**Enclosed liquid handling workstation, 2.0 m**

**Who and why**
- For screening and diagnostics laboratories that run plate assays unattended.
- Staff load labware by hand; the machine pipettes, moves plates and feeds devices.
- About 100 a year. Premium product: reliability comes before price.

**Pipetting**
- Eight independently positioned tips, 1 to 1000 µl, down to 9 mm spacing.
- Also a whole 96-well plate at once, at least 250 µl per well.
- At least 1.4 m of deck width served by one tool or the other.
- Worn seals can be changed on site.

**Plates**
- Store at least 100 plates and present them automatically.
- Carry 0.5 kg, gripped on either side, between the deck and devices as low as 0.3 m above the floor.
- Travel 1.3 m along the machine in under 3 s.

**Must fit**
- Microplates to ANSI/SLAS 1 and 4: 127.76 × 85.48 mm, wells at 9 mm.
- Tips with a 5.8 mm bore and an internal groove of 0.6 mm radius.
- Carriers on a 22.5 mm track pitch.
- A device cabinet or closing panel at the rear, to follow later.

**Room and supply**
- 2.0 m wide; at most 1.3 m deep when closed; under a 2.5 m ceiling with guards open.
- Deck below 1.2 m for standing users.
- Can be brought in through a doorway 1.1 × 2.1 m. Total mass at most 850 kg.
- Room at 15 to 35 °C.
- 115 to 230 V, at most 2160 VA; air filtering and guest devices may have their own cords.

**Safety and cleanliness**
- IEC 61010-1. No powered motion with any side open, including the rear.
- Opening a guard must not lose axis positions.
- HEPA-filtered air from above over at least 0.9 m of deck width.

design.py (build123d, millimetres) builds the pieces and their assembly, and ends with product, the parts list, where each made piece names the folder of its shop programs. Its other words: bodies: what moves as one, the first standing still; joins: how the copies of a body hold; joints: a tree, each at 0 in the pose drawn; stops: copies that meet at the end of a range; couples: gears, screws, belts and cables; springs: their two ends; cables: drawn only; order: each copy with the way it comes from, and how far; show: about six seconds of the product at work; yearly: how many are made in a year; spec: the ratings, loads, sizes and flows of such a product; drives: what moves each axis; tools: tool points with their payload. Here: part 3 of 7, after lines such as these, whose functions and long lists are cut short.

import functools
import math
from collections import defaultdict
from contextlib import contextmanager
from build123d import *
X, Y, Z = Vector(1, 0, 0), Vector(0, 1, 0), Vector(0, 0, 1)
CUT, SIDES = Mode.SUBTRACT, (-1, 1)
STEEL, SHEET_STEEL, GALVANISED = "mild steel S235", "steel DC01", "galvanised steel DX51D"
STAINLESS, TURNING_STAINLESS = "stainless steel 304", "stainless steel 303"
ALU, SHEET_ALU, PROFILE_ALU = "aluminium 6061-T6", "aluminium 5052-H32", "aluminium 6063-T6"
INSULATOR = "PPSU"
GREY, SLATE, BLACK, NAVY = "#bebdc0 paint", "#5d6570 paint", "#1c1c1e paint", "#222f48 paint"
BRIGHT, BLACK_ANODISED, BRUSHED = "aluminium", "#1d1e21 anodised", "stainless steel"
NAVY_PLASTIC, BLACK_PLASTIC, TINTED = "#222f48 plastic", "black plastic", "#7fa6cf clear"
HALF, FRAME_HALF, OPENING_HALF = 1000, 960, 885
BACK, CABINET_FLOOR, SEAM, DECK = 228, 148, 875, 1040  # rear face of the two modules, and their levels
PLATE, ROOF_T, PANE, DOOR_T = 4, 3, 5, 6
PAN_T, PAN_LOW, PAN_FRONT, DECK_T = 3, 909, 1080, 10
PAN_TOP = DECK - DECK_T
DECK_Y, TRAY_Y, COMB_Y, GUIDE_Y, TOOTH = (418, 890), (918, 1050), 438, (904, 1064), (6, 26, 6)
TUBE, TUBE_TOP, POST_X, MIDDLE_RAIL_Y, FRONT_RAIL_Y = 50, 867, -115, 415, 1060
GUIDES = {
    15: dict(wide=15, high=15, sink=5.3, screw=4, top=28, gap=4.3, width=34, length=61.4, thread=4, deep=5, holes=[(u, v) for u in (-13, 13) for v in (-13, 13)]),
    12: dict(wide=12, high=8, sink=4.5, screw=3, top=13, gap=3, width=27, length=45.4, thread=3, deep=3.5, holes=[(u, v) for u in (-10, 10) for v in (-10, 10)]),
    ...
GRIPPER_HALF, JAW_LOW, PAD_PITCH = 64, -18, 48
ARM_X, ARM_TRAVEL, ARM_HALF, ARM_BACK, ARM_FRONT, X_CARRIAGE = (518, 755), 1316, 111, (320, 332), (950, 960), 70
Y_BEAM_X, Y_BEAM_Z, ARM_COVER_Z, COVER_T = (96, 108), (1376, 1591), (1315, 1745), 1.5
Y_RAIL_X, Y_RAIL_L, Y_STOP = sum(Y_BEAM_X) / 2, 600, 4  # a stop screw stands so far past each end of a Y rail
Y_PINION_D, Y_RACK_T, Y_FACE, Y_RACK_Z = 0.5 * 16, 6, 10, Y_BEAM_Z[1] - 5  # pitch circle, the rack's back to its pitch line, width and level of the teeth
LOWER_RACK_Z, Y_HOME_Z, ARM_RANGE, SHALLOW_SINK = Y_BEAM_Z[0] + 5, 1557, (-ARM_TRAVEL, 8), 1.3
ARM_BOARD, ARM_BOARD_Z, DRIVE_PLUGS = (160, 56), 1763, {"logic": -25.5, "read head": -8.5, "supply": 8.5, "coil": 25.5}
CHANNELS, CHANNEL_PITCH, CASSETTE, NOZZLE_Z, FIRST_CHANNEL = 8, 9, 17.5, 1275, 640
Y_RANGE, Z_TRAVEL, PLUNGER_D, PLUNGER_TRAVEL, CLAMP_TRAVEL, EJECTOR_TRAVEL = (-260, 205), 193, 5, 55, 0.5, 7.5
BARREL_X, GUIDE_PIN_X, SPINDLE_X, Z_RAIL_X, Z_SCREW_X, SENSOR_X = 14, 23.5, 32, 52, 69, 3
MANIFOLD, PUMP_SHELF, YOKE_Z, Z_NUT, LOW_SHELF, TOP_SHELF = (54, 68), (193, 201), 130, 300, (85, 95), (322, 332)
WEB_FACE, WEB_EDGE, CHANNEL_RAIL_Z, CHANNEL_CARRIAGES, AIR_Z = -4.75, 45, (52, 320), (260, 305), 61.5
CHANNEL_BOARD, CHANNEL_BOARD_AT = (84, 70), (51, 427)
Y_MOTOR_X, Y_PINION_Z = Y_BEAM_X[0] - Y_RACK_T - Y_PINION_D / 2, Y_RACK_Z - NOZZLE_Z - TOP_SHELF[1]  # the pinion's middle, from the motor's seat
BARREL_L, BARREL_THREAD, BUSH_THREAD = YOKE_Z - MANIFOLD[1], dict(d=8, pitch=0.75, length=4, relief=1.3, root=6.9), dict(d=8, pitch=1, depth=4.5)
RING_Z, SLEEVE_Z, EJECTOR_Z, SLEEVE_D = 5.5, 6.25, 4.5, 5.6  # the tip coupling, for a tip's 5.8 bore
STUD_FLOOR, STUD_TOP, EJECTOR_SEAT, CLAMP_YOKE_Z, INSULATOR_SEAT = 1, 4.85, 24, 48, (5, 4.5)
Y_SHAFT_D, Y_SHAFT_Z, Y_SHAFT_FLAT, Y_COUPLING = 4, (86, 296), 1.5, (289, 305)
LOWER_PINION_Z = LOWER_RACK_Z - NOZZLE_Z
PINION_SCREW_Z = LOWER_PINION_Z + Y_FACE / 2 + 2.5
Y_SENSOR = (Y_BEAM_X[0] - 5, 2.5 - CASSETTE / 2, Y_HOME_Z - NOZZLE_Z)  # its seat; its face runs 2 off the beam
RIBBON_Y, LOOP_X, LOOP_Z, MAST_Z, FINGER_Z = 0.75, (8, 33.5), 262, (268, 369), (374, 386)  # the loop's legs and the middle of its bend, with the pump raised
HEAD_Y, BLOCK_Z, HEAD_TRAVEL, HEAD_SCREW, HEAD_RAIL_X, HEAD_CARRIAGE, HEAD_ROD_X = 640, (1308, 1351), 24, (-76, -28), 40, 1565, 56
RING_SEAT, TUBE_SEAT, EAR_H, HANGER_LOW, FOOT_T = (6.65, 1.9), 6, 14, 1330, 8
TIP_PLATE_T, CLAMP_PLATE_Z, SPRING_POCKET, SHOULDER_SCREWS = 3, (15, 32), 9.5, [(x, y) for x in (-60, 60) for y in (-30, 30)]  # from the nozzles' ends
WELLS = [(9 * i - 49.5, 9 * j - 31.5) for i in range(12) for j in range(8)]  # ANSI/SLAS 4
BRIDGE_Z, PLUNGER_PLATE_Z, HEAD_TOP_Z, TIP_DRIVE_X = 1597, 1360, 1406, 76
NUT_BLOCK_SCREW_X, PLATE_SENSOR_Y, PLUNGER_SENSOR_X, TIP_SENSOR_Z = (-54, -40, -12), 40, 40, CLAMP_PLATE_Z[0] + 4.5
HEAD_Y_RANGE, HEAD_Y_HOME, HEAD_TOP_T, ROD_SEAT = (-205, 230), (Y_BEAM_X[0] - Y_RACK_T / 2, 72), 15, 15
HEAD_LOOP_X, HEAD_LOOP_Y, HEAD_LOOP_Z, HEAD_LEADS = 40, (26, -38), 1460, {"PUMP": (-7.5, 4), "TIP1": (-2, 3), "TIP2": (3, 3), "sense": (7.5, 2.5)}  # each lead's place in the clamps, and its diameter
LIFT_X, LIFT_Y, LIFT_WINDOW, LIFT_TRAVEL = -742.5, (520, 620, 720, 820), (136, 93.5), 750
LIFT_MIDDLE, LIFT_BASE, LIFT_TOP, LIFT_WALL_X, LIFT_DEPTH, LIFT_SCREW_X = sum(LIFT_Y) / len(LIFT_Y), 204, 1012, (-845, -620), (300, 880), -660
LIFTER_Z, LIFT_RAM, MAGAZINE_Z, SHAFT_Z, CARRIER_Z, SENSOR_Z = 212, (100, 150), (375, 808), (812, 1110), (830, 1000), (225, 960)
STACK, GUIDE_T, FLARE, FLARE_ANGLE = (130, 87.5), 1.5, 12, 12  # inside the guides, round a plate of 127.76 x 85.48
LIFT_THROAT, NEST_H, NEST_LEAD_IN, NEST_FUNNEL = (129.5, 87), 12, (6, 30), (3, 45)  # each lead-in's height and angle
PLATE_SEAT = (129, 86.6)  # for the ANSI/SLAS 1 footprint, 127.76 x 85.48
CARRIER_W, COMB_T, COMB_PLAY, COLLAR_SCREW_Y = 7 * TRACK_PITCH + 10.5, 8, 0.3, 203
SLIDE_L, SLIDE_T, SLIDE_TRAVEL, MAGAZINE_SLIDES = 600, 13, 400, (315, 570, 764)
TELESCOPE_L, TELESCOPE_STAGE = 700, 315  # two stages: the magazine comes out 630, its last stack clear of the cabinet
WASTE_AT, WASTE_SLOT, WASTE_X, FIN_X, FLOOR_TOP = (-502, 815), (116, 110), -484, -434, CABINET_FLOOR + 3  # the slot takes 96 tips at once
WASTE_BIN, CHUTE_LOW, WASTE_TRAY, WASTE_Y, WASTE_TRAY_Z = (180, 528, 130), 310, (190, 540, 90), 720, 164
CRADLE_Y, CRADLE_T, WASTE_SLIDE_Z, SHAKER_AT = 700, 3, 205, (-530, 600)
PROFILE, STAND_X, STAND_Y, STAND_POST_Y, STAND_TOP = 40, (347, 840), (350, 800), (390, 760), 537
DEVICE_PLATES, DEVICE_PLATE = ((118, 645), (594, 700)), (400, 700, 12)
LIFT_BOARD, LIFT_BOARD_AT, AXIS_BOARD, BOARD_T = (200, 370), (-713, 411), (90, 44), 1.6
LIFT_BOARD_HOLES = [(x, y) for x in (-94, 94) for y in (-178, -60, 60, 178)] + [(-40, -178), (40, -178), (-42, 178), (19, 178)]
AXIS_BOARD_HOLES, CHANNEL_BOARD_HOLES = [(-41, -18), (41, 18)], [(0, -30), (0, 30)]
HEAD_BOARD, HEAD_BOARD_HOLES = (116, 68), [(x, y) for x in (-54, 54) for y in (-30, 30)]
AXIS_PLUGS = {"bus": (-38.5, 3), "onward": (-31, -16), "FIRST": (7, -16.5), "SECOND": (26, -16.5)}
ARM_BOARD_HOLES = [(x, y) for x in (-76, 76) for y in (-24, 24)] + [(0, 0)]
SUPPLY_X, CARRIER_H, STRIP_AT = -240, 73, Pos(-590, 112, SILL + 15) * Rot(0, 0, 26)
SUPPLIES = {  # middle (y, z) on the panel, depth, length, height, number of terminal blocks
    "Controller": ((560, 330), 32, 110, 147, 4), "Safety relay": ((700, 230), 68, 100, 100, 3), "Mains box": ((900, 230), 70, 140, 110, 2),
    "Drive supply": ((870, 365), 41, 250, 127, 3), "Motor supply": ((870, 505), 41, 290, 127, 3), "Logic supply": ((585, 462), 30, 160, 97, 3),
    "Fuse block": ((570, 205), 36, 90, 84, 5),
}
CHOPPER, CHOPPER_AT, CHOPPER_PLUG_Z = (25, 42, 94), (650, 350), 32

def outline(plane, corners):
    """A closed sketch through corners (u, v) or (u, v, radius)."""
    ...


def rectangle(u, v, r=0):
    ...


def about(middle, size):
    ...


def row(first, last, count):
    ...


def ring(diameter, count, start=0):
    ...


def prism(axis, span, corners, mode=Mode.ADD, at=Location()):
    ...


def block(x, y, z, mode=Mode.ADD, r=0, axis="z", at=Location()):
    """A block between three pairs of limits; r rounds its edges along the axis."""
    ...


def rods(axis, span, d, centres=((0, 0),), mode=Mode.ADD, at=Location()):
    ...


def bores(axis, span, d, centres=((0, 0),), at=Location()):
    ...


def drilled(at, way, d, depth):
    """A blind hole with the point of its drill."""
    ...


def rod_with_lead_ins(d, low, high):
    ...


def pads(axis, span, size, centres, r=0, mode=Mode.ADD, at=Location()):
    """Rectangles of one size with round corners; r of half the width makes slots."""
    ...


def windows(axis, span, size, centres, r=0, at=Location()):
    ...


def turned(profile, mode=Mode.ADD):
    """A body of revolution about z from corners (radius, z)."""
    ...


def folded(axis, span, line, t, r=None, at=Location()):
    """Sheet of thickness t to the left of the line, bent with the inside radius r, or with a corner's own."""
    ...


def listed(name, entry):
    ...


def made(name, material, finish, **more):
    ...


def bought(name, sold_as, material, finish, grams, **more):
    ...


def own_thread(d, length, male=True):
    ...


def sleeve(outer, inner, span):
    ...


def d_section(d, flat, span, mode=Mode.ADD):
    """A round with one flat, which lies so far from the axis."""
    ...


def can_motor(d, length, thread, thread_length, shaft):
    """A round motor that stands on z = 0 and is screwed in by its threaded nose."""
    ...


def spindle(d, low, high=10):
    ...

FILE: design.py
@made("Arm front", ALU, BLACK_ANODISED)
def make_arm_front():
    with BuildPart() as p:
        plate, high = (0, ARM_FRONT[1] - ARM_FRONT[0]), Y_BEAM_Z[1] - Y_BEAM_Z[0]
        block(about(0, 2 * ARM_HALF), plate, (0, high), r=4, axis="y")
        windows("y", plate, (150, high - 50), [(0, high / 2)], 15)
    return p.part


@made("Arm side cover", SHEET_ALU, "#8d9094 paint")
def make_arm_side_cover():
    with BuildPart() as p:
        block(about(0, COVER_T), about(0, ARM_FRONT[1] - ARM_BACK[0] + 4), (0, ARM_COVER_Z[1] - ARM_COVER_Z[0]), r=4, axis="x")
    return p.part


@made("Arm front cover", SHEET_ALU, "#a9adb2 paint")
def make_arm_front_cover():
    with BuildPart() as p:
        side, high = ARM_HALF + 2 * COVER_T, ARM_COVER_Z[1] - ARM_COVER_Z[0]
        folded("z", (0, high), [(side, -30), (side, 12), (side - 30, 36), (30 - side, 36), (-side, 12), (-side, -30)], COVER_T)
        windows("y", (36 - COVER_T, 36), (42, 205), [(35, 131)], 21)
        bores("y", (36 - COVER_T, 36), 14, [(-10, 100)])
        windows("y", (36 - COVER_T, 36), (14, 5), [(70, z) for z in (70, 205)], 2.5)
    return p.part


@bought("Servo drive", "servo drive 48 V 10 A with 24 V logic input, CANopen, safe stop 1 and short-circuit braking", "aluminium", "black paint", 220)
def make_servo_drive():
    with BuildPart() as p:
        block((-45, 45), (0, 4), (-28, 28), r=3, axis="y")
        block((-34, 34), (4, 22), (-28, 28))
        pads("z", (28, 33), (14, 9), [(x, 14) for x in DRIVE_PLUGS.values()])
    return p.part


Y_RACK = "rack set module 0.5: steel rack 600 long, pinions of 16 teeth"


@bought("Y rack", Y_RACK, STAINLESS, BRUSHED, 270)
def make_y_rack():
    with BuildPart() as p:
        block((-Y_RACK_T, 0), (-300, 300), about(0, Y_FACE))  # rack and pinion are drawn to their pitch lines, without teeth
    return p.part


@bought("Y pinion", Y_RACK, "brass", "brass", 2)
def make_y_pinion():
    with BuildPart() as p:
        rods("z", about(Y_PINION_Z, Y_FACE), Y_PINION_D)
        d_section(3.03, 1.02, about(Y_PINION_Z, Y_FACE), CUT)
    return p.part


@bought("Lower Y pinion", Y_RACK, "brass", "brass", 4)
def make_lower_y_pinion():
    """Its hub, above the teeth, takes a set screw."""
    return sleeve(Y_PINION_D, Y_SHAFT_D + 0.02, (LOWER_PINION_Z - Y_FACE / 2, PINION_SCREW_Z + 2.5))


@made("Y shaft", TURNING_STAINLESS, BRUSHED)
def make_y_shaft():
    """Ties the pinions on the upper and the lower rack together: they, not the carriages, keep the channel plumb."""
    with BuildPart() as p:
        add(rod_with_lead_ins(Y_SHAFT_D, *Y_SHAFT_Z))
        block(about(0, Y_SHAFT_D), (Y_SHAFT_FLAT, Y_SHAFT_D), about(PINION_SCREW_Z, 4), CUT)
    return p.part


@bought("Y coupling", "rigid shaft coupling 3 to 4, 8 x 16, with set screw threads", STAINLESS, BRUSHED, 5)
def make_y_coupling():
    with BuildPart() as p:
        add(sleeve(8, 3.03, Y_COUPLING))
        bores("z", (Y_COUPLING[0], sum(Y_COUPLING) / 2), Y_SHAFT_D + 0.02)
    return p.part


@bought("Home sensor", "reflex light sensor 8 x 5 x 3 with lead and adhesive back, 3.3 V, range 4 mm", "PBT", BLACK_PLASTIC, 0.5)
def make_home_sensor():
    """Its back is z = 0, and it looks along z."""
    with BuildPart() as p:
        block((-4, 4), (-2.5, 2.5), (0, 3))
    return p.part

# ---------------------------------------------------------------- pipetting channel

@made("Channel frame", ALU, BLACK_ANODISED)
def make_channel_frame():
    with BuildPart() as p:
        full, inside = about(0, CASSETTE), (WEB_FACE, CASSETTE / 2)
        (low, low_top), (top_low, top), mast = LOW_SHELF, TOP_SHELF, CHANNEL_BOARD_AT[1] + 35
        foot, pocket, (seat, _, level) = CHANNEL_RAIL_Z[0] - 2, 288, Y_SENSOR
        nose = [(89, level - 10, 6), (seat, level - 5), (seat, level + 5), (89, level + 10, 6)]  # carries the Y sensor
        prism("y", full, [(WEB_EDGE, foot), (60, foot), (60, low, 3), (110, low), (110, low_top), (89, low_top, 3), *nose, (89, top_low, 3), (110, top_low), (110, top), (59, top, 3), (59, mast), (WEB_EDGE, mast)])
        block((61.5, 77.5), full, (low_top, top_low), CUT, 3, "y")  # the nut's lug runs here
        prism("y", inside, [(30, 40), (63, 40), (63, 100), (70, 100), (70, pocket), (100, pocket), (100, top_low), (60.5, top_low), (60.5, 480), (30, 480)], CUT)
        block((70, 100), (WEB_FACE - 1, CASSETTE), (pocket, top_low), CUT)  # room for the Y pinion
        hub = PINION_SCREW_Z + 7
        prism("y", (WEB_FACE - 1, CASSETTE), [(81, low_top, 3), (100, low_top), (100, pocket + 1), (81, pocket + 1), (81, pocket - 13, 3), (83, pocket - 17), (83, hub + 4), (81, hub, 3)], CUT)  # for its shaft and the lower pinion
        bores("z", (low, low_top + 3), 7, [(Y_MOTOR_X, 0)])
        for z in ((low - 10, low + SHALLOW_SINK), (top - SHALLOW_SINK, top + 10)):  # under the heads of the Y carriages' screws, which so enter 1.3 of a thread of 1.5
            block((Y_RAIL_X - 9, 120), full, z, CUT, 3, "y")
        rods("y", (WEB_FACE, WEB_FACE + 2), 6, [(CHANNEL_BOARD_AT[0] + u, CHANNEL_BOARD_AT[1] + v) for u, v in CHANNEL_BOARD_HOLES])
        bores("z", LOW_SHELF, 7, [(Z_SCREW_X, 0)])
    return p.part


@made("Pump body", ALU, BLACK_ANODISED)
def make_pump_body():
    with BuildPart() as p:
        full, (low, top), seat = about(0, CASSETTE), MANIFOLD, WEB_FACE + GUIDES[7]["top"]
        prism("y", full, [(-4.25, low), (62, low), (62, Z_NUT, 3), (76, Z_NUT), (76, Z_NUT + 12), (62, Z_NUT + 12, 3), (62, 318), (42, 318), (42, PUMP_SHELF[1], 3),
                          (22, PUMP_SHELF[1]), (22, PUMP_SHELF[0]), (42, PUMP_SHELF[0], 3), (42, top, 3), (-4.25, top)])
        pad = CHANNEL_CARRIAGES[0] - 16  # below the carriages the spine is thicker, and has a rib beside the frame's web
        block((WEB_EDGE - 0.5, 70), (-CASSETTE / 2, WEB_FACE + GUIDES[7]["high"] + 0.55), (40, pad), CUT)
        prism("y", (-CASSETTE / 2, seat), [(35, pad), (70, pad), (70, Z_NUT), (62, Z_NUT), (62, Z_NUT + 12), (70, Z_NUT + 12), (70, 330), (35, 330)], CUT)
        for s in SIDES:  # the opposed channels' noses come between
            block((-10, 5.5), (s * 4.25, s * CASSETTE), (40, 80), CUT)
        bores("z", (Z_NUT, Z_NUT + 12), 8.05, [(Z_SCREW_X, 0)])
        bores("z", MANIFOLD, 5.03, [(GUIDE_PIN_X, 0)])
        drilled((0, 0, low), Z, INSULATOR_SEAT[0] + 0.05, INSULATOR_SEAT[1])
        drilled((0, 0, low), Z, 1.2, AIR_Z - low)  # the air's way from nozzle to barrel
        drilled((-4.25, 0, AIR_Z), X, 1.6, BARREL_X + 1.5)
    return p.part


@made("Barrel", TURNING_STAINLESS, BRUSHED, threads=[{"male": True, "d": 8, "pitch": 0.75, "from": [0, 0, -BARREL_THREAD["relief"]], "to": [0, 0, -BARREL_THREAD["length"]]},
                                                     {"male": False, "d": 8, "pitch": 1, "from": [0, 0, BARREL_L], "to": [0, 0, BARREL_L - BUSH_THREAD["depth"]]}])
def make_barrel():
    """A cartridge with seal and bush, screwed onto its shoulder, z = 0."""
    with BuildPart() as p:
        r, root, end, relief = BARREL_THREAD["d"] / 2, BARREL_THREAD["root"] / 2, -BARREL_THREAD["length"], -BARREL_THREAD["relief"]
        top, tapped_to = BARREL_L, BARREL_L - BUSH_THREAD["depth"]
        turned([(2.6, end), (r - 0.5, end), (r, end + 0.5), (r, relief), (root, relief), (root, 0), (5, 0), (5, top - 0.3), (4.7, top),
                (BUSH_THREAD["d"] / 2, top), (BUSH_THREAD["d"] / 2, tapped_to), (3.5, tapped_to), (3.5, top - 10), (2.6, top - 10)])
    return p.part


@bought("Plunger seal", "rod seal 5 x 7 x 3, FKM rubber", "rubber", "black rubber", 0.2)
def make_plunger_seal():
    return sleeve(7.2, PLUNGER_D - 0.3, (0, 3))  # its free sizes


@bought("Plunger bush", "slotted gland bush M8 x 1, bore 5, PTFE-lined", "bronze", "brass", 1.3, threads=own_thread(8, 3))
def make_plunger_bush():
    with BuildPart() as p:
        bore = PLUNGER_D / 2 + 0.02
        turned([(bore, 0), (4, 0), (4, -3), (3.45, -3), (3.45, -7), (bore, -7)])
        block((-4, 4), (-0.5, 0.5), (-1, 0), CUT)
    return p.part


@bought("Pressure sensor", "pressure and temperature sensor, 35 kPa either way, 3.3 V, 7 mm, with M3 port", STAINLESS, BRUSHED, 3,
        threads=[{"male": True, "d": 3, "pitch": 0.5, "from": [0, 0, 0], "to": [0, 0, -4]}])
def make_pressure_sensor():
    with BuildPart() as p:
        turned([(0.5, -4), (1.5, -4), (1.5, 0), (3.5, 0), (3.5, 12), (0, 12), (0, 2), (0.5, 2)])
    return p.part


@made("Plunger", "stainless steel 316", BRUSHED)
def make_plunger():
    return rod_with_lead_ins(PLUNGER_D, -65, 8)


@made("Plunger yoke", ALU, BRIGHT)
def make_plunger_yoke():
    with BuildPart() as p:
        pads("z", (0, 8), (SPINDLE_X - BARREL_X + 12, 12), [((BARREL_X + SPINDLE_X) / 2, 0)], 6)
        bores("z", (0, 8), PLUNGER_D + 0.05, [(BARREL_X, 0)])
        bores("z", (0, 8), 6.05, [(SPINDLE_X, 0)])
    return p.part


def capillary(outer, wall, span):
    return sleeve(outer, outer - 2 * wall, span)


AIR_TUBE_TOP = MANIFOLD[0] + INSULATOR_SEAT[1] - 1


@made("Air tube", STAINLESS, BRUSHED)
def make_air_tube():
    """With its stud it is the level probe, and touches nothing but plastics and rubber."""
    return capillary(3, 0.8, (STUD_FLOOR, AIR_TUBE_TOP))


@made("Nozzle insulator", INSULATOR, BLACK_PLASTIC)
def make_nozzle_insulator():
    """A cup that centres the air tube, and keeps its side and its end 1 mm off the pump's body."""
    with BuildPart() as p:
        r, seat, top = INSULATOR_SEAT[0] / 2, MANIFOLD[0], MANIFOLD[0] + INSULATOR_SEAT[1]
        turned([(1.525, seat - 1), (3.5, seat - 1), (3.5, seat), (r, seat), (r, top - 0.3), (r - 0.3, top), (0.6, top), (0.6, AIR_TUBE_TOP), (1.525, AIR_TUBE_TOP)])
    return p.part


@made("Nozzle stud", TURNING_STAINLESS, BRUSHED)
def make_nozzle_stud():
    with BuildPart() as p:
        turned([(0.7, 0), (2.3, 0), (2.8, 0.5), (2.8, STUD_TOP), (1.525, STUD_TOP), (1.525, STUD_FLOOR), (0.7, STUD_FLOOR)])  # for a tip's 5.8 bore; its floor stops on the tube's end
    return p.part


@listed("Tip ring", {"bought": "ORING 3x1.3"})
def make_tip_ring():
    with BuildPart() as p:
        Torus(2.15, 0.65)
    return p.part


@made("Squeeze ring", INSULATOR, BLACK_PLASTIC)
def make_squeeze_ring():
    with BuildPart() as p:
        turned([(1.6, 0), (2.8, 0), (2.8, 6), (2.275, 6), (2.275, 2), (1.6, 2)])
    return p.part


@made("Squeeze tube", INSULATOR, BLACK_PLASTIC)
def make_squeeze_tube():
    return capillary(4.5, 0.6, (0, 43.5))


@made("Ejector", "acetal (POM)", BLACK_PLASTIC)
def make_ejector():
    """It hangs on the squeeze ring with its end below the tip ring, so that it pushes a tip right off the rubber."""
    with BuildPart() as p:
        shoulder, top = SLEEVE_Z + 6 - EJECTOR_Z, CLAMP_YOKE_Z - EJECTOR_TRAVEL - EJECTOR_Z
        turned([(2.95, 0), (3.7, 0), (4, 0.3), (4, EJECTOR_SEAT), (2.95, EJECTOR_SEAT), (2.95, top), (2.3, top), (2.3, shoulder), (2.95, shoulder)])
    return p.part


EJECTOR_SPRING = dict(wire=0.5, outer=7.2, active_coils=8, free_length=28, fitted_length=CLAMP_YOKE_Z - EJECTOR_Z - EJECTOR_SEAT)


@made("Ejector spring", STAINLESS, BRUSHED)
def make_ejector_spring():
    return capillary(EJECTOR_SPRING["outer"], EJECTOR_SPRING["wire"], (0, EJECTOR_SPRING["fitted_length"]))


@made("Clamp yoke", STAINLESS, BRUSHED)
def make_clamp_yoke():
    with BuildPart() as p:
        pads("z", (0, 4), (SPINDLE_X + 8.5, 8.5), [(SPINDLE_X / 2, 0)], 4.25)
        bores("z", (0, 4), 4.55)
        bores("z", (0, 4), 4.98, [(GUIDE_PIN_X, 0)])
        bores("z", (0, 4), 3.05, [(SPINDLE_X, 0)])
    return p.part


@listed("Guide pin", {"bought": "ISO2338 5x18", "finish": "ground steel"})
def make_guide_pin():
    return spindle(5, 0, 18)


Y_MOTOR = "brushless gear motor 16 mm, 24 V 12 W, 14:1, 0.1 N m, with encoder"


@bought("Y motor", Y_MOTOR, "steel", "bright steel", 52, threads=own_thread(10, 10))
def make_y_motor():
    return can_motor(16, 56, 10, 10, 3)


@bought("Y motor shaft", Y_MOTOR, "steel", "bright steel", 2)
def make_y_motor_shaft():
    with BuildPart() as p:
        low, shoulder = about(Y_PINION_Z, Y_FACE)
        rods("z", (shoulder, 10), 3)
        d_section(3, 1, (low - 9, shoulder))
    return p.part


Z_DRIVE = "brushless gear motor 16 mm, 24 V 30 W, 4.4:1, 30 mN m, with encoder, holding brake, lead screw 4 x 4 and nut"


@bought("Z motor", Z_DRIVE, "steel", "black paint", 58, threads=own_thread(10, 6))
def make_z_motor():
    return can_motor(16, 56, 10, 6, 4)


@bought("Z screw", Z_DRIVE, STAINLESS, BRUSHED, 22)
def make_z_screw():
    return spindle(4, LOW_SHELF[0] + 2 - TOP_SHELF[1])


@bought("Z nut", Z_DRIVE, "bronze", "brass", 3)
def make_z_nut():
    return sleeve(8, 4.05, (0, 12))


@bought("Screw bush", "sintered bronze bush 4 x 7 x 6", "bronze", "brass", 1)
def make_screw_bush():
    return sleeve(7.04, 4.04, (0, 6))


PUMP_DRIVE = "brushless motor 16 mm, 24 V 8 W, with encoder, lead screw 3 x 1 and anti-backlash nut"


@bought("Pump motor", PUMP_DRIVE, "steel", "bright steel", 34, threads=own_thread(10, 6))
def make_pump_motor():
    return can_motor(16, 42, 10, 6, 3)


@bought("Pump screw", PUMP_DRIVE, STAINLESS, BRUSHED, 5)
def make_pump_screw():
    return spindle(3, YOKE_Z - 4 - PUMP_SHELF[1])


@bought("Pump nut", PUMP_DRIVE, "bronze", "brass", 1)
def make_pump_nut():
    return sleeve(6, 3.05, (0, 8))


CLAMP_DRIVE = "linear actuator 16 mm: geared stepper with self-locking spindle, 24 V 3 W, 70 N, 5 mm/s, stroke 5"
ACTUATOR_L = 48


@bought("Clamp actuator", CLAMP_DRIVE, "steel", "bright steel", 42, threads=own_thread(8, 12))
def make_clamp_actuator():
    return can_motor(16, ACTUATOR_L, 8, 12, 3)


@bought("Clamp rod", CLAMP_DRIVE, STAINLESS, BRUSHED, 2)
def make_clamp_rod():
    return spindle(3, -20)


@made("Ribbon mast", STAINLESS, BRUSHED)
def make_ribbon_mast():
    """It stands on the pump, and holds the moving end of the ribbons' loop high enough for the whole Z stroke."""
    with BuildPart() as p:
        block((-1, 0), (RIBBON_Y - 4.5, CASSETTE / 2), MAST_Z, r=1, axis="x")
    return p.part


@made("Ribbon finger", STAINLESS, BRUSHED)
def make_ribbon_finger():
    """It holds the loop's fixed end under the board."""
    with BuildPart() as p:
        block((LOOP_X[0] - 2.5, 59), (0, 1), FINGER_Z, r=1, axis="y")
    return p.part


@bought("Ribbon clamp", "self-adhesive clamp for ribbon cables, two ways of 3 x 6.5", "PA6", "white plastic", 0.5)
def make_ribbon_clamp():
    with BuildPart() as p:
        block((-2.5, 7.5), (-4.5, 4.5), (-8, 0))
        windows("z", (-8, 0), (3, 6.5), [(0, 0), (5, 0)])
    return p.part


@bought("Lead clamp", "self-adhesive clamp for four leads of 2.5 to 4 mm", "PA6", "white plastic", 3)
def make_lead_clamp():
    with BuildPart() as p:
        block((-12, 12), (-6, 6), (-5, 5), r=1)
        for x, d in HEAD_LEADS.values():
            bores("z", (-5, 5), d, [(x, 0)])
    return p.part


def bare_board(size, holes, d):
    with BuildPart() as p:
        block(about(0, size[0]), about(0, size[1]), (0, BOARD_T), r=2)
        bores("z", (0, BOARD_T), d, holes)
    return p.part


@made("Channel board", "FR4", "#1f6b3a plastic")
def make_channel_board():
    return bare_board(CHANNEL_BOARD, CHANNEL_BOARD_HOLES, 2.7)


@made("Head board", "FR4", "#1f6b3a plastic")
def make_head_board():
    return bare_board(HEAD_BOARD, HEAD_BOARD_HOLES, 3.2)


@made("Arm board", "FR4", "#1f6b3a plastic")
def make_arm_board():
    return bare_board(ARM_BOARD, ARM_BOARD_HOLES, 3.2)


@made("Axis board", "FR4", "#1f6b3a plastic")
def make_axis_board():
    return bare_board(AXIS_BOARD, AXIS_BOARD_HOLES, 3.2)


@bought("Terminal board", "distribution board for 48 V, two 24 V rails and CAN with four plug-in terminals, 16 A", "FR4", "#1f6b3a plastic", 30)
def make_terminal_board():
    with BuildPart() as p:
        add(bare_board(AXIS_BOARD, AXIS_BOARD_HOLES, 3.2))
        pads("z", (BOARD_T, BOARD_T + 9), (9, 9), list(AXIS_PLUGS.values()))
    return p.part


@made("Lift board", "FR4", "#2c6e49 plastic")
def make_lift_board():
    return bare_board(LIFT_BOARD, LIFT_BOARD_HOLES, 3.2)


@bought("Board spacer", "spacer sleeve 3.2 x 6 x 5", "PA6", "white plastic", 0.1)
def make_board_spacer():
    return sleeve(6, 3.2, (0, 5))


# ---------------------------------------------------------------- 96-channel head

@made("Head bridge", ALU, BLACK_ANODISED)
def make_head_bridge():
    with BuildPart() as p:
        block((-110, 110), (-75, 75), (0, 10), r=5)
        bores("z", (0, 10), 23, [HEAD_SCREW])
        block((-35, 65), (8, HEAD_LOOP_Y[0] + 6), (0, 10), CUT, 8)  # the leads go down here
    return p.part


@made("Head hanger", ALU, BLACK_ANODISED)
def make_head_hanger():
    with BuildPart() as p:
        block((-58, 58), (-10, 0), (HANGER_LOW - BRIDGE_Z, 0))
        windows("y", (-10, 0), (44, 190), [(0, -140)], 10)
    return p.part


@made("Head screw foot", ALU, BLACK_ANODISED)
def make_head_screw_foot():
    """Steadies the screw's end, and stops the nut's block while the nut is still on its thread."""
    with BuildPart() as p:
        x, y = HEAD_SCREW
        prism("z", (-FOOT_T, 0), [(x - 10, -78, 3), (-18, -78, 3), (-18, -62, 3), (x + 9, -62, 5), (x + 9, y + 10, 3), (x - 10, y + 10, 3)])
        bores("z", (-FOOT_T, 0), 12, [HEAD_SCREW])
    return p.part


@made("Head back", ALU, BLACK_ANODISED)
def make_head_back():
    with BuildPart() as p:
        block((-62, 62), (-8, 0), (0, 1588 - BLOCK_Z[0]))
        windows("y", (-8, 0), (60, 88), [(0, 174)], 10)
    return p.part


@made("Head nut block", ALU, BLACK_ANODISED)
def make_head_nut_block():
    with BuildPart() as p:
        block((-14, NUT_BLOCK_SCREW_X[-1] + 8 - HEAD_SCREW[0]), (-16, 14), (0, 14), r=3)
        bores("z", (0, 14), 10.5)
    return p.part


@made("Cylinder block", ALU, BRIGHT)
def make_cylinder_block():
    with BuildPart() as p:
        high = BLOCK_Z[1] - BLOCK_Z[0]
        block((-62, 62), (-44, 44), (0, high))
        ear, end = 14, TIP_DRIVE_X + 12
        prism("z", (0, EAR_H), [(-end, -ear, 4), (end, -ear, 4), (end, ear, 4), (-end, ear, 4)])
        for s in SIDES:  # the cutter's radius beside each ear
            prism("z", (0, EAR_H), [(s * 50, -30), (s * 62, -30), (s * 62, -ear, 8), (s * 72, -ear), (s * 72, ear), (s * 62, ear, 8), (s * 62, 30), (s * 50, 30)])
        bores("z", (high - RING_SEAT[1], high), RING_SEAT[0], WELLS)
        bores("z", (high - 32, high), 4.2, WELLS)
        bores("z", (0, high), 2, WELLS)
        bores("z", (0, TUBE_SEAT), 3.05, WELLS)
        bores("z", (high - ROD_SEAT - 2, high), 7.98, [(s * HEAD_ROD_X, 0) for s in SIDES])
    return p.part


def well_plate(thick, d, half=62, guides=((-HEAD_ROD_X, 0), (HEAD_ROD_X, 0)), guide_hole=8.1):
    with BuildPart() as p:
        block((-half, half), (-43, 43), (0, thick), r=4)
        bores("z", (0, thick), d, WELLS)
        bores("z", (0, thick), guide_hole, guides)
    return p.part


@listed("Head ring", {"bought": "ORING 4x1.5"})
def make_head_ring():
    with BuildPart() as p:
        Torus(2.75, 0.75)  # PTFE-coated FKM, squeezed 12% in its seat: about 1 N each running, 250 N for all at break-out
    return p.part


@made("Seal plate", SHEET_ALU, BRIGHT)
def make_seal_plate():
    return well_plate(3, 4.4)


@made("Plunger plate", ALU, BLACK_ANODISED)
def make_plunger_plate():
    return well_plate(10, 3.98)


@made("Head tube", STAINLESS, BRUSHED)
def make_head_tube():
    """Ground to length, it stops on the floors of its seat and of its stud: all 96 glands are alike within 0.05."""
    return capillary(3, 0.8, (STUD_FLOOR, BLOCK_Z[0] + TUBE_SEAT - NOZZLE_Z))


@made("Clamp plate", ALU, BLACK_ANODISED)
def make_clamp_plate():
    """Its 96 sleeves, faced in one cut, squeeze all tip rings alike."""
    with BuildPart() as p:
        low, top = CLAMP_PLATE_Z
        block(about(0, 2 * TIP_DRIVE_X + 20), (-43, 43), CLAMP_PLATE_Z, r=4)
        rods("z", (SLEEVE_Z, low), SLEEVE_D, WELLS)
        bores("z", (SLEEVE_Z, top), 3.3, WELLS)
        bores("z", (low, low + SPRING_POCKET), PLATE_SPRING["outer"] + 0.5, SHOULDER_SCREWS)
        block((-16, 16), (PLATE_SENSOR_Y - 3, 70), (low, TIP_SENSOR_Z), CUT, 10)  # the tip plate's sensor looks down from here
    return p.part


@made("Tip plate", STAINLESS, BRUSHED)
def make_tip_plate():
    """The tips lift it as they go on; when the rings relax its springs push them down past the rubber. A sensor sees it come down."""
    return well_plate(TIP_PLATE_T, 6.2, 68, SHOULDER_SCREWS, 4.2)


PLATE_SPRING = dict(wire=1.1, outer=11, active_coils=4, free_length=20.5, fitted_length=CLAMP_PLATE_Z[0] + SPRING_POCKET - EJECTOR_Z - TIP_PLATE_T)


@made("Plate spring", STAINLESS, BRUSHED)
def make_plate_spring():
    return capillary(PLATE_SPRING["outer"], PLATE_SPRING["wire"], (0, PLATE_SPRING["fitted_length"]))


@bought("Shoulder screw", "shoulder screw 4 x 20, M3, with hexagon socket", STAINLESS, BRUSHED, 3.1,
        threads=[{"male": True, "d": 3, "pitch": 0.5, "from": [0, 0, -20], "to": [0, 0, -26]}])
def make_shoulder_screw():
    with BuildPart() as p:
        turned([(0, 3), (3.5, 3), (3.5, 0), (2, 0), (2, -20), (1.5, -20), (1.5, -26), (0, -26)])
        prism("z", (1, 3), ring(2 / math.cos(math.pi / 6), 6), CUT)
    return p.part


HEAD_CLAMP, HEAD_CLAMP_L = "linear actuator 22 mm: geared stepper with self-locking spindle and tapped rod, 24 V 6 W, 700 N, 0.5 mm/s, stroke 5", 62


@bought("Head clamp actuator", HEAD_CLAMP, "steel", "bright steel", 130, threads=own_thread(14, 12))
def make_head_clamp_actuator():
    return can_motor(22, HEAD_CLAMP_L, 14, 12, 8)


@bought("Head clamp rod", HEAD_CLAMP, STAINLESS, BRUSHED, 9)
def make_head_clamp_rod():
    return spindle(8, NOZZLE_Z + CLAMP_PLATE_Z[1] - BLOCK_Z[0] - EAR_H)


@bought("Head plunger", "polished dowel pin 4 m6 x 50, hardened stainless steel", "stainless steel 420", BRUSHED, 4.9)
def make_head_plunger():
    return spindle(4, 0, 50)


@bought("Head rod", "dowel pin with internal thread ISO 8735, 8 m6 x 70, M5", "stainless steel 420", "ground steel", 26)
def make_head_rod():
    """It guides the plunger plate, and ties the top to the block in the plane of the screw."""
    return spindle(8, 0, HEAD_TOP_Z - BLOCK_Z[1] + ROD_SEAT)


@made("Head top", ALU, BLACK_ANODISED)
def make_head_top():
    with BuildPart() as p:
        block((-62, 62), (-44, 30), (0, HEAD_TOP_T), r=3)
        bores("z", (0, HEAD_TOP_T), 23)
    return p.part


@made("Head cover", SHEET_ALU, GREY)
def make_head_cover():
    with BuildPart() as p:
        folded("z", (0, 190), [(62 + COVER_T, -52), (62 + COVER_T, 48), (-62 - COVER_T, 48), (-62 - COVER_T, -52)], COVER_T, 3)
    return p.part


NEMA_17 = [(u, v) for u in (-15.5, 15.5) for v in (-15.5, 15.5)]


def stepper(shaft, through=False):
    """NEMA 17, its face on z = 0 and its body above."""
    with BuildPart() as p:
        block((-21, 21), (-21, 21), (0, 40))
        chamfer(p.edges().filter_by(Axis.Z), 4)
        rods("z", (-2, 0), 22)
        bores("z", (-2, 40 if through else 30), shaft + 0.05)
    return p.part


def flange_nut():
    with BuildPart() as p:
        turned([(4.03, 3.5), (11, 3.5), (11, 0), (5.1, 0), (5.1, -8), (4.03, -8)])
    return p.part


HEAD_DRIVE = "stepper NEMA 17, 24 V 1.7 A, with encoder, brake, lead screw Tr8 x 4 and flange nut"


@bought("Head motor", HEAD_DRIVE, "steel", "black paint", 340)
def make_head_motor():
    return stepper(8)


@bought("Head screw", HEAD_DRIVE, STAINLESS, BRUSHED, 100)
def make_head_screw():
    return spindle(8, HANGER_LOW - FOOT_T - BRIDGE_Z - 10, 30)


@bought("Head nut", HEAD_DRIVE, "brass", "brass", 14)
def make_head_nut():
    return flange_nut()


PLATE_DRIVE = "non-captive linear stepper actuator NEMA 17, 24 V 1.7 A, 400 N, with encoder and M5 end"


@bought("Plate motor", PLATE_DRIVE, "steel", "black paint", 300)
def make_plate_motor():
    return stepper(6, True)


@bought("Plate screw", PLATE_DRIVE, STAINLESS, BRUSHED, 20, threads=[{"male": True, "d": 5, "pitch": 0.8, "from": [0, 0, -51], "to": [0, 0, -59]}])
def make_plate_screw():
    with BuildPart() as p:
        turned([(0, 44), (3, 44), (3, -51), (2.5, -51), (2.5, -59), (0, -59)])
    return p.part


# ---------------------------------------------------------------- labware lift

@made("Lift base", STEEL, "zinc steel")
def make_lift_base():
    with BuildPart() as p:
        left, right, low = LIFT_WALL_X[0] - 10, LIFT_WALL_X[1] + 20, CABINET_FLOOR + 3
        folded("y", LIFT_DEPTH, [(right + 26, low), (right, low), (right, LIFT_BASE), (left, LIFT_BASE), (left, low), (left - 26, low)], 3)
        bores("z", (LIFT_BASE - 3, LIFT_BASE), 23, [(LIFT_SCREW_X, y) for y in LIFT_Y])
    return p.part


def lift_wall(reach):
    """reach: how far forward it runs beside the magazine."""
    with BuildPart() as p:
        block((0, 8), LIFT_DEPTH, (LIFT_BASE, LIFT_TOP))
        block((0, 8), (LIFT_DEPTH[0], reach), (MAGAZINE_SLIDES[0] - 30, MAGAZINE_SLIDES[-1] + 30))
        windows("x", (0, 8), (100, 150), [(390, z) for z in (440, 665, 900)], 15)
    return p.part


@made("Rail wall", SHEET_ALU, BRIGHT)
def make_rail_wall():
    return lift_wall(LIFT_DEPTH[1])


@made("Slide wall", SHEET_ALU, BLACK_ANODISED)
def make_slide_wall():
    return lift_wall(LIFT_DEPTH[0] + TELESCOPE_L)


@made("Lift tie", ALU, BRIGHT)
def make_lift_tie():
    with BuildPart() as p:
        block((LIFT_WALL_X[0] - 2, LIFT_WALL_X[1] + 10), (-5, 0), (-10, 10))
    return p.part


@made("Lift back", SHEET_ALU, BLACK)
def make_lift_back():
    with BuildPart() as p:
        block((-816, LIFT_WALL_X[1] + 12), (-PLATE, 0), (LIFT_BASE + 2, 760), r=3, axis="y")
    return p.part


@made("Ribbon guard", SHEET_STEEL, BLACK)
def make_ribbon_guard():
    with BuildPart() as p:
        block((-96, 96), (-46, 46), (0, 1.5), r=3)
    return p.part


LIFT_STEPPER = "stepper NEMA 17, 24 V 1.7 A, with encoder, hollow shaft 5 and a set screw collar"
LIFT_DRIVE = "self-locking lead screw Tr8 x 2, 819 long, with plain ends and a flange nut"


@bought("Lift motor", LIFT_STEPPER, "steel", "black paint", 280)
def make_lift_motor():
    return stepper(8, True)


@bought("Lift motor shaft", LIFT_STEPPER, "steel", "bright steel", 18)
def make_lift_motor_shaft():
    with BuildPart() as p:
        turned([(2.51, -3), (4, -3), (4, 40.5), (7, 40.5), (7, 48), (2.51, 48)])
    return p.part


@bought("Lift screw", LIFT_DRIVE, STAINLESS, BRUSHED, 280)
def make_lift_screw():
    with BuildPart() as p:
        rods("z", (LIFT_BASE - LIFT_TOP - 11, -3), 8)
        rods("z", (-3, 40), 5)
        d_section(5, 2, (40, 48))
    return p.part


@bought("Lift nut", LIFT_DRIVE, "brass", "brass", 14)
def make_lift_nut():
    return flange_nut()


@made("Lifter", ALU, BRIGHT)
def make_lifter():
    with BuildPart() as p:
        pad = LIFT_WALL_X[1] - GUIDES[12]["top"] - LIFT_SCREW_X
        block((-135, pad), (-22, 22), (0, 8), r=3)
        block((pad - 7, pad), (-19, 19), (8, 42))
        bores("z", (0, 8), 10.5)
    return p.part


@made("Lift ram", PROFILE_ALU, BRIGHT)
def make_lift_ram():
    """A slice of tube; it lets the last plate rise over the deck while its carriage stays under it."""
    with BuildPart() as p:
        wide, high = LIFT_RAM
        block(about(0, wide), (-22, 22), (0, high), r=2, axis="y")
        block(about(0, wide - 8), (-22, 22), (4, high - 4), CUT)
        bores("z", (high - 4, high), 8, [(s * 25, 0) for s in SIDES])
    return p.part


@made("Lift cap", SHEET_ALU, BRIGHT)
def make_lift_cap():
    with BuildPart() as p:
        block((LIFT_SCREW_X - 12, LIFT_WALL_X[1] + 14), about(LIFT_MIDDLE, 380), (0, 10), r=4)
        bores("z", (0, 10), 12, [(LIFT_SCREW_X, y) for y in LIFT_Y])
    return p.part


@bought("Lift bush", "bronze bush 8 x 12 x 8", "bronze", "brass", 4)
def make_lift_bush():
    return sleeve(11.96, 8.05, (0, 8))


@made("Magazine", STAINLESS, BRUSHED)
def make_magazine():
    with BuildPart() as p:
        wall, lap, top = LIFT_WALL_X[0] + 8 + SLIDE_T, LIFT_X - STACK[0] / 2 - GUIDE_T - 2, MAGAZINE_Z[1] - FLARE - 4
        folded("y", about(LIFT_MIDDLE, 410), [(lap, top), (lap, top - 15), (wall, top - 15), (wall, MAGAZINE_SLIDES[0] - 25)], 2)
    return p.part


@made("Magazine floor", STAINLESS, BRUSHED)
def make_magazine_floor():
    with BuildPart() as p:
        block((LIFT_WALL_X[0] + 10 + SLIDE_T, LIFT_X + 68), about(LIFT_MIDDLE, 410), (-2, 0))
        windows("z", (-2, 0), (160, 52), [(LIFT_X + 22, y) for y in LIFT_Y], 5)
    return p.part


def plate_guide(span, mouths):
    """Half of the tube in which a stack stands; the lifter passes between the two halves. At each of the mouths its three walls flare out as a lead-in."""
    with BuildPart() as p:
        x, y, out = STACK[0] / 2, STACK[1] / 2, FLARE * math.tan(math.radians(FLARE_ANGLE))
        folded("z", [z - s * (FLARE + 3) * (z in mouths) for s, z in zip(SIDES, span)], [(-x, 26), (-x, y), (x, y), (x, 26)], GUIDE_T)
        for s, z in zip(SIDES, span):
            for axis, wide, wall, turn in (("x", (5 - x, x - 5), y, 0), ("y", (26, y - 5), x, 0), ("y", (5 - y, -26), x, 180)) * (z in mouths):
                folded(axis, wide, [(wall + out, z), (wall, z - s * FLARE), (wall, z - 2 * s * FLARE)][::s], GUIDE_T, at=Rot(0, 0, turn))
    return p.part


@made("Stack guide", STAINLESS, BRUSHED)
def make_stack_guide():
    return plate_guide(MAGAZINE_Z, MAGAZINE_Z[1:])


@made("Shaft guide", STAINLESS, BRUSHED)
def make_shaft_guide():
    return plate_guide(SHAFT_Z, SHAFT_Z)


@made("Guide carrier", STAINLESS, BRUSHED)
def make_guide_carrier():
    with BuildPart() as p:
        wall, lip, (low, top) = LIFT_WALL_X[0] + 8, LIFT_X - STACK[0] / 2 - GUIDE_T, CARRIER_Z
        folded("y", about(LIFT_MIDDLE, 410), [(lip, top), (wall, top), (wall, low), (lip, low)], 2)
    return p.part


@made("Guide comb", SHEET_ALU, BRIGHT)
def make_guide_comb():
    """One of two on the deck; its tapered fingers draw the four shafts into line, and the collar is screwed to its back."""
    with BuildPart() as p:
        x, y = (size / 2 + GUIDE_T + COMB_PLAY for size in STACK)
        tip, half = x - 16, COLLAR_SCREW_Y + 7
        block((tip, CARRIER_W / 2 - 2), (-half, half), (0, COMB_T))
        for lane in LIFT_Y:
            v = lane - LIFT_MIDDLE
            prism("z", (0, COMB_T), [(tip, v - y - 2), (tip + 8, v - y), (x, v - y, 2), (x, v + y, 2), (tip + 8, v + y), (tip, v + y + 2)], CUT)
    return p.part


@bought("Sensor strip", "strip of four reflex light sensors at 100 mm, 3.3 V", "PBT", BLACK_PLASTIC, 60)
def make_sensor_strip():
    with BuildPart() as p:
        block((0, 12), (-190, 190), (-6, 6))
    return p.part


SLIDE = "ball bearing slide 45 x 13, 600 long, stroke 400, with hold-in detent"


@bought("Slide outer", SLIDE, "steel", "zinc steel", 620)
def make_slide_outer():
    with BuildPart() as p:
        block(about(0, SLIDE_L), (-22.5, 22.5), (0, 11), r=2, axis="x")
        block(about(0, SLIDE_L), (-20, 20), (4, 11), CUT)
        for x in (-SLIDE_L / 2, SLIDE_L / 2 - 4):
            block((x, x + 4), (-5, 5), (4, 7.5))
        block((SLIDE_L / 2 - SLIDE_TRAVEL - 18, SLIDE_L / 2 - SLIDE_TRAVEL - 14), (-5, 5), (4, 7.5))
    return p.part


@bought("Slide inner", SLIDE, "steel", "zinc steel", 480)
def make_slide_inner():
    with BuildPart() as p:
        block(about(0, SLIDE_L), (-19.9, 19.9), (4.1, SLIDE_T), r=1.5, axis="x")
        block(about(0, SLIDE_L), (-17, 17), (4, 9), CUT)
        block((SLIDE_L / 2 - SLIDE_TRAVEL - 14, SLIDE_L / 2 - SLIDE_TRAVEL - 4), (-5, 5), (5, 9))
    return p.part


TELESCOPE = f"three-member ball bearing slide 45 x 13, {TELESCOPE_L} long, stroke {2 * TELESCOPE_STAGE}, with hold-in detent"


@bought("Telescope outer", TELESCOPE, "steel", "zinc steel", 620)
def make_telescope_outer():
    with BuildPart() as p:
        block(about(0, TELESCOPE_L), (-22.5, 22.5), (0, 11), r=2, axis="x")
        block(about(0, TELESCOPE_L), (-20, 20), (4, 11), CUT)
        block((0, 10), (-4, 4), (4, 6))  # each lug runs in a slot of the next member
    return p.part


@bought("Telescope middle", TELESCOPE, "steel", "zinc steel", 480)
def make_telescope_middle():
    with BuildPart() as p:
        block(about(0, TELESCOPE_L), (-19.9, 19.9), (4.1, 11), r=1.5, axis="x")
        block(about(0, TELESCOPE_L), (-12.1, 12.1), (7.5, 11), CUT)
        block((-TELESCOPE_STAGE, 10), (-4.2, 4.2), (4, 6.2), CUT)
        block((0, 10), (5, 10), (7.5, 9.5))
    return p.part

@bought("Telescope inner", TELESCOPE, "steel", "zinc steel", 330)
def make_telescope_inner():
    with BuildPart() as p:
        block(about(0, TELESCOPE_L), (-12, 12), (7.6, SLIDE_T), r=1, axis="x")
        block((-TELESCOPE_STAGE, 10), (4.8, 10.2), (7, 9.7), CUT)
    return p.part


# ---------------------------------------------------------------- waste, device stand and supplies

def open_box(size, t):
    """Four sides folded down from a top at z = 0."""
    (x, y), low = (size[0] / 2, size[1] / 2), -size[2]
    folded("y", about(0, size[1] - 6 * t), [(x, low), (x, 0), (-x, 0), (-x, low)], t)
    folded("x", about(0, size[0] - 6 * t), [(y, low), (y, 0), (-y, 0), (-y, low)], t)


@made("Waste drawer", SHEET_STEEL, BLACK)
def make_waste_drawer():
    with BuildPart() as p:
        open_box(WASTE_TRAY, 1.5)
    return p.part


@made("Waste cradle", SHEET_ALU, BLACK)
def make_waste_cradle():
    """Holds the drawer's two slides upright; its sloping corners clear the lift's foot."""
    with BuildPart() as p:
        x, top = WASTE_TRAY[0] / 2 + SLIDE_T + CRADLE_T, WASTE_SLIDE_Z + 25 - CABINET_FLOOR
        folded("y", about(0, TELESCOPE_L), [(-x, top), (-x, 21), (-80, 0), (80, 0), (x, 21), (x, top)], CRADLE_T)
        windows("z", (0, CRADLE_T), (100, 260), [(0, s * 160) for s in SIDES], 15)
    return p.part


@bought("Waste bin", "watertight autoclavable tub, 11 litres, 528 x 180 x 130", "PP", BLACK_PLASTIC, 520)
def make_waste_bin():
    """It lifts out of the drawer."""
    with BuildPart() as p:
        wide, long, high = WASTE_BIN
        block(about(0, wide), about(0, long), (3, high), r=15)
        block(about(0, wide - 4), about(0, long - 4), (5, high), CUT, 13)
        pads("z", (0, 3), (10, long - 40), [(s * 70, 0) for s in SIDES], 5)
    return p.part


@made("Waste chute", STAINLESS, "blackened steel")
def make_waste_chute():
    """Half of a closed duct from the deck down to the bin's rim."""
    with BuildPart() as p:
        x, y = WASTE_SLOT[0] / 2 + 3, WASTE_SLOT[1] / 2 + 3
        folded("z", (CHUTE_LOW - PAN_TOP + PAN_T, -5), [(0, -y), (x, -y), (x, y), (0, y)], 1)
        folded("y", (8 - y, y - 8), [(x + 27, 0), (x - 1, 0), (x - 1, -20)], 1)
    return p.part


@made("Cabinet floor", SHEET_ALU, BLACK_ANODISED)
def make_cabinet_floor():
    with BuildPart() as p:
        block((POST_X + TUBE / 2 + 8, OPENING_HALF - 3), (BACK + 12, FRONT_RAIL_Y - 26), (CABINET_FLOOR, FLOOR_TOP), r=5)
    return p.part


@made("Device plate", SHEET_ALU, BLACK_ANODISED)
def make_device_plate():
    with BuildPart() as p:
        block(about(0, DEVICE_PLATE[0]), about(0, DEVICE_PLATE[1]), (0, DEVICE_PLATE[2]), r=15)
    return p.part


def slotted_profile(length):
    """40 x 40 with slots of 8, its core the tapping size of M8."""
    with BuildPart() as p:
        block(about(0, PROFILE), about(0, PROFILE), (0, length), r=3)
        for k in range(4):
            prism("z", (0, length), [(21, -4), (15.5, -4), (15.5, -10), (13, -10), (8, -5), (8, 5), (13, 10), (15.5, 10), (15.5, 4), (21, 4)], CUT, Rot(0, 0, 90 * k))
        bores("z", (0, length), 6.8)
    return p.part


@made("Inner post", PROFILE_ALU, BRIGHT)
def make_inner_post():
    return slotted_profile(TUBE_TOP - TUBE - CABINET_FLOOR)


@made("Stand post", PROFILE_ALU, BRIGHT)
def make_stand_post():
    return slotted_profile(STAND_TOP - PROFILE - FLOOR_TOP)


@made("Stand side", PROFILE_ALU, BRIGHT)
def make_stand_side():
    return slotted_profile(STAND_Y[1] - STAND_Y[0] + PROFILE)


@made("Stand cross", PROFILE_ALU, BRIGHT)
def make_stand_cross():
    return slotted_profile(STAND_X[1] - STAND_X[0] - PROFILE)


@bought("Stand gusset", "angle bracket 60 x 110 for slotted profile 40", "aluminium", "white paint", 170)
def make_stand_gusset():
    with BuildPart() as p:
        prism("x", (-19, 19), [(0, 0), (-60, 0), (-60, 8), (-8, 110), (0, 110)])
        bores("y", (-60, -8), 18, [(0, 42), (0, 88)])
        bores("z", (8, 110), 13, [(0, -44)])
    return p.part


@bought("Profile cap", "end cap for slotted profile 40 x 40, with a pin for its core", "PA6", BLACK_PLASTIC, 6)
def make_profile_cap():
    with BuildPart() as p:
        block(about(0, PROFILE), about(0, PROFILE), (0, 4), r=3)
        rods("z", (-8, 0), 6.9)  # its ribs, 7.3 across, are not drawn
    return p.part


@made("Stand shelf", SHEET_ALU, BLACK_ANODISED)
def make_stand_shelf():
    with BuildPart() as p:
        block((STAND_X[0] + 24, STAND_X[1] - 24), (STAND_Y[0] - 18, STAND_Y[1] + 18), (STAND_TOP, STAND_TOP + 5), r=5)
    return p.part


@bought("Plate reader", "microplate reader, 24 V 60 W", "ABS", "#1b2029 plastic", 7000, prop=True)
def make_plate_reader():
    with BuildPart() as p:
        prism("x", (-170, 170), [(-130, 0), (150, 0), (150, 140, 10), (-90, 140, 10), (-130, 90, 10)])
        block((-70, 70), (-130, -124), (30, 60), CUT)
    return p.part


@made("Supply panel", STEEL, BLACK)
def make_supply_panel():
    with BuildPart() as p:
        folded("y", (500, 1020), [(0, 520), (0, CABINET_FLOOR), (50, CABINET_FLOOR)], 3)
        block((0, 3), (715, 1020), (510, 575), r=5, axis="x")
    return p.part


def housed_unit(name):
    """An electric unit with its back on x = 0 and its terminals toward -y."""
    _, deep, length, high, sockets = SUPPLIES[name]
    with BuildPart() as p:
        block((-deep, 0), about(0, length), about(0, high), r=2, axis="y")
        windows("y", (-length / 2, 8 - length / 2), (deep / 2, 12), [(-deep / 2, z) for z in row(14 - high / 2, high / 2 - 14, sockets)])
        windows("x", (-deep, 2 - deep), (3, high - 30), [(y, 0) for y in row(25 - length / 2, length / 2 - 15, 6)])
    return p.part


@bought("Controller", "motion controller with Ethernet and CAN, 24 V 8 W", "aluminium", "#2b3550 paint", 450)
def make_controller():
    return housed_unit("Controller")


@bought("Drive supply", "enclosed power supply 115 to 230 V, 48 V 15.7 A, 750 W", "aluminium", BRIGHT, 1640)
def make_drive_supply():
    return housed_unit("Drive supply")


@bought("Motor supply", "enclosed power supply 115 to 230 V, 24 V 42 A, 1000 W", "aluminium", BRIGHT, 1950)
def make_motor_supply():
    return housed_unit("Motor supply")


@bought("Logic supply", "enclosed power supply 115 to 230 V, 24 V 6.3 A, 150 W", "aluminium", BRIGHT, 480)
def make_logic_supply():
    return housed_unit("Logic supply")


@bought("Safety relay", "safety relay 24 V, two channels, with off delay, guard lock outputs and contactors 60 V 40 A for both motor rails", "PA6", "#d9b41c plastic", 480)
def make_safety_relay():
    return housed_unit("Safety relay")


@bought("Fuse block", "fuse terminal block, thirteen ways, 60 V, with fuses of 2 to 20 A", "PA6", "#8d9094 plastic", 220)
def make_fuse_block():
    return housed_unit("Fuse block")


@bought("Brake chopper", "shunt regulator with resistor for 48 V drives, threshold 54 V, 25 W lasting, 750 W peak", "aluminium", "black paint", 160)
def make_brake_chopper():
    """It takes what the 48 V drives feed back as they brake or lower the arm; the steel panel is its heat sink."""
    with BuildPart() as p:
        deep, wide, high = CHOPPER
        block((-deep, 0), about(0, wide), about(0, high), r=2, axis="x")
        windows("x", (-deep, 8 - deep), (16, 12), [(0, CHOPPER_PLUG_Z)])
    return p.part


@bought("Mains box", "mains entry box: terminals, two-pole breaker 20 A, filter and earth stud", "steel", "black paint", 1500)
def make_mains_box():
    return housed_unit("Mains box")


@bought("Cord gland", "cable gland with strain relief for a 10 mm cord, M24 x 1", "PA6", BLACK_PLASTIC, 12, threads=own_thread(24, 10))
def make_cord_gland():
    with BuildPart() as p:
        turned([(5, 26), (9, 26), (12.5, 21), (12.5, 0), (12, 0), (12, -10), (5, -10)])
        for span in ((0, 5), (10, 19)):
            prism("z", span, ring(31, 6))
        bores("z", (-10, 26), 10)
    return p.part


STRIP, OUTLETS = "strip of four IEC 60320 sheet F outlets, 250 V 10 A, with its own 10 A breaker", [(x, 22) for x in row(-135, 80, 4)]


@bought("Outlet", STRIP, "PA6", BLACK_PLASTIC, 12)
def make_outlet():
    with BuildPart() as p:
        pads("y", (-21, -14), (28, 28), [(0, 0)], 3)
        windows("y", (-21, -15), (2.5, 5), [(-7, -2), (7, -2), (0, 2)])  # IEC 60320 sheet F, for 115 or 230 V
    return p.part


@bought("Cable clip", "adhesive cable clip for 8 mm", "PA6", "white plastic", 1)
def make_cable_clip():
    with BuildPart() as p:
        block((-7, 7), (-10, 10), (0, 1), r=2)
        prism("x", (-3, 3), [(-5.5, 0), (5.5, 0), (5.5, 11, 5), (-5.5, 11, 5)])
        prism("x", (-3, 3), [(-4.2, 1), (4.2, 1), (4.2, 9.6, 4), (-4.2, 9.6, 4)], CUT)
    return p.part


@bought("Outlet strip", STRIP, "steel", "#c4c4c6 paint", 550)
def make_outlet_strip():
    with BuildPart() as p:
        block((-190, 190), (-20, 20), (0, 44), r=3, axis="x")
        windows("y", (-20, -14), (28, 28), OUTLETS, 3)
        bores("y", (-20, -17), 9, [(135, 22)])
    return p.part


# ---------------------------------------------------------------- on the deck

def carrier(open_top):
    """Its sides slide on the deck outside two teeth of each row, as far as the comb's back."""
    with BuildPart() as p:
        length = 2 * (LIFT_MIDDLE - COMB_Y) - 0.5
        open_box((CARRIER_W, length + 12, CARRIER_H), 2)
        windows("z", (-CARRIER_H, 9 - CARRIER_H), (200, 10), [(0, s * (length / 2 + 6)) for s in SIDES])
        if open_top:
            windows("z", (-2, 0), LIFT_WINDOW, [(0, y - LIFT_MIDDLE) for y in LIFT_Y], 3)
    return p.part


@made("Lift collar", SHEET_ALU, BLACK)
def make_lift_collar():
    return carrier(True)


@made("Plate carrier", SHEET_ALU, BLACK)
def make_plate_carrier():
    return carrier(False)


def lead_in(opening, narrow, high, angle):
    """Widens the opening from the level narrow, over high (up or down)."""
    out = abs(high) * math.tan(math.radians(angle))
    loft([outline(Plane.XY.offset(narrow + z), rectangle(about(0, opening[0] + 2 * w), about(0, opening[1] + 2 * w), 3 + w)) for z, w in ((0, 0), (high, out))], ruled=True, mode=CUT)


def nest(opening, from_below=False):
    with BuildPart() as p:
        block((-78, 78), (-49, 49), (0, NEST_H), r=4)
        windows("z", (0, NEST_H), opening, [(0, 0)], 3)
        lead_in(opening, NEST_H - NEST_LEAD_IN[0], *NEST_LEAD_IN)  # it catches a plate that is set down 4 off
        if from_below:
            lead_in(opening, NEST_FUNNEL[0], -NEST_FUNNEL[0], NEST_FUNNEL[1])  # wider than the flares of the lift's guides
        block((-50, 50), (-50, 50), (4, NEST_H), CUT)
        block((-80, 80), about(0, PAD_PITCH + 16), (4, NEST_H), CUT)  # the gripper's pads pass with 5 to spare
    return p.part


@made("Plate nest", ALU, BLACK_ANODISED)
def make_plate_nest():
    return nest(PLATE_SEAT)


@made("Lift nest", ALU, BLACK_ANODISED)
def make_lift_nest():
    return nest(LIFT_THROAT, True)


@bought("Heater shaker", "microplate heater shaker, 24 V 120 W, with thermal cut-out", "aluminium", "#26272b paint", 2500)
def make_heater_shaker():
    with BuildPart() as p:
        block((-68, 68), (-100, 100), (0, 44), r=4)
        block((-55, 55), (-85, 85), (44, 50))
        block((-70, 70), (-100, 100), (50, 100), r=5)
        block((-64.5, 64.5), (-43.3, 43.3), (97, 100), CUT, 3)
    return p.part


@made("Waste fin", STAINLESS, BRUSHED)
def make_waste_fin():
    with BuildPart() as p:
        folded("y", (-200, 200), [(0, 110), (0, 0), (26, 0)], 3)
    return p.part


@bought("Code reader", "camera code reader for racks and plates, Ethernet, 24 V 15 W", "aluminium", NAVY, 1800)
def make_code_reader():
    with BuildPart() as p:
        block((-84, 84), (-90, 90), (0, 110), r=6, axis="y")
        bores("y", (-90, -84), 12, [(-5, 62)])
        block((35, 72), (-90, -84), (8, 26), CUT)
    return p.part


# ---------------------------------------------------------------- assembly plan
# Read from top to bottom, this is the order of assembly. way points to where a piece comes from.

PLACES, BODIES, ORDER = defaultdict(list), defaultdict(list, frame=[]), []
JOINS, JOINTS, STOPS, COUPLES, DRIVES, SPRINGS, CABLES, TOOLS = [], [], [], [], [], [], [], []
NOW, STEP_OF, NUT_STEPS = {"frame": Location(), "body": "frame", "steps": ORDER}, {}, {}


def numbers(vector):
    return [round(v, 4) + 0.0 for v in vector]


def point(p):
    return (NOW["frame"] * Pos(Vector(p))).position


def heading(way):
    return point(way) - point((0, 0, 0))


def aim(p, z_way, x_way=None):
    return Plane(origin=Vector(p), x_dir=x_way, z_dir=z_way).location
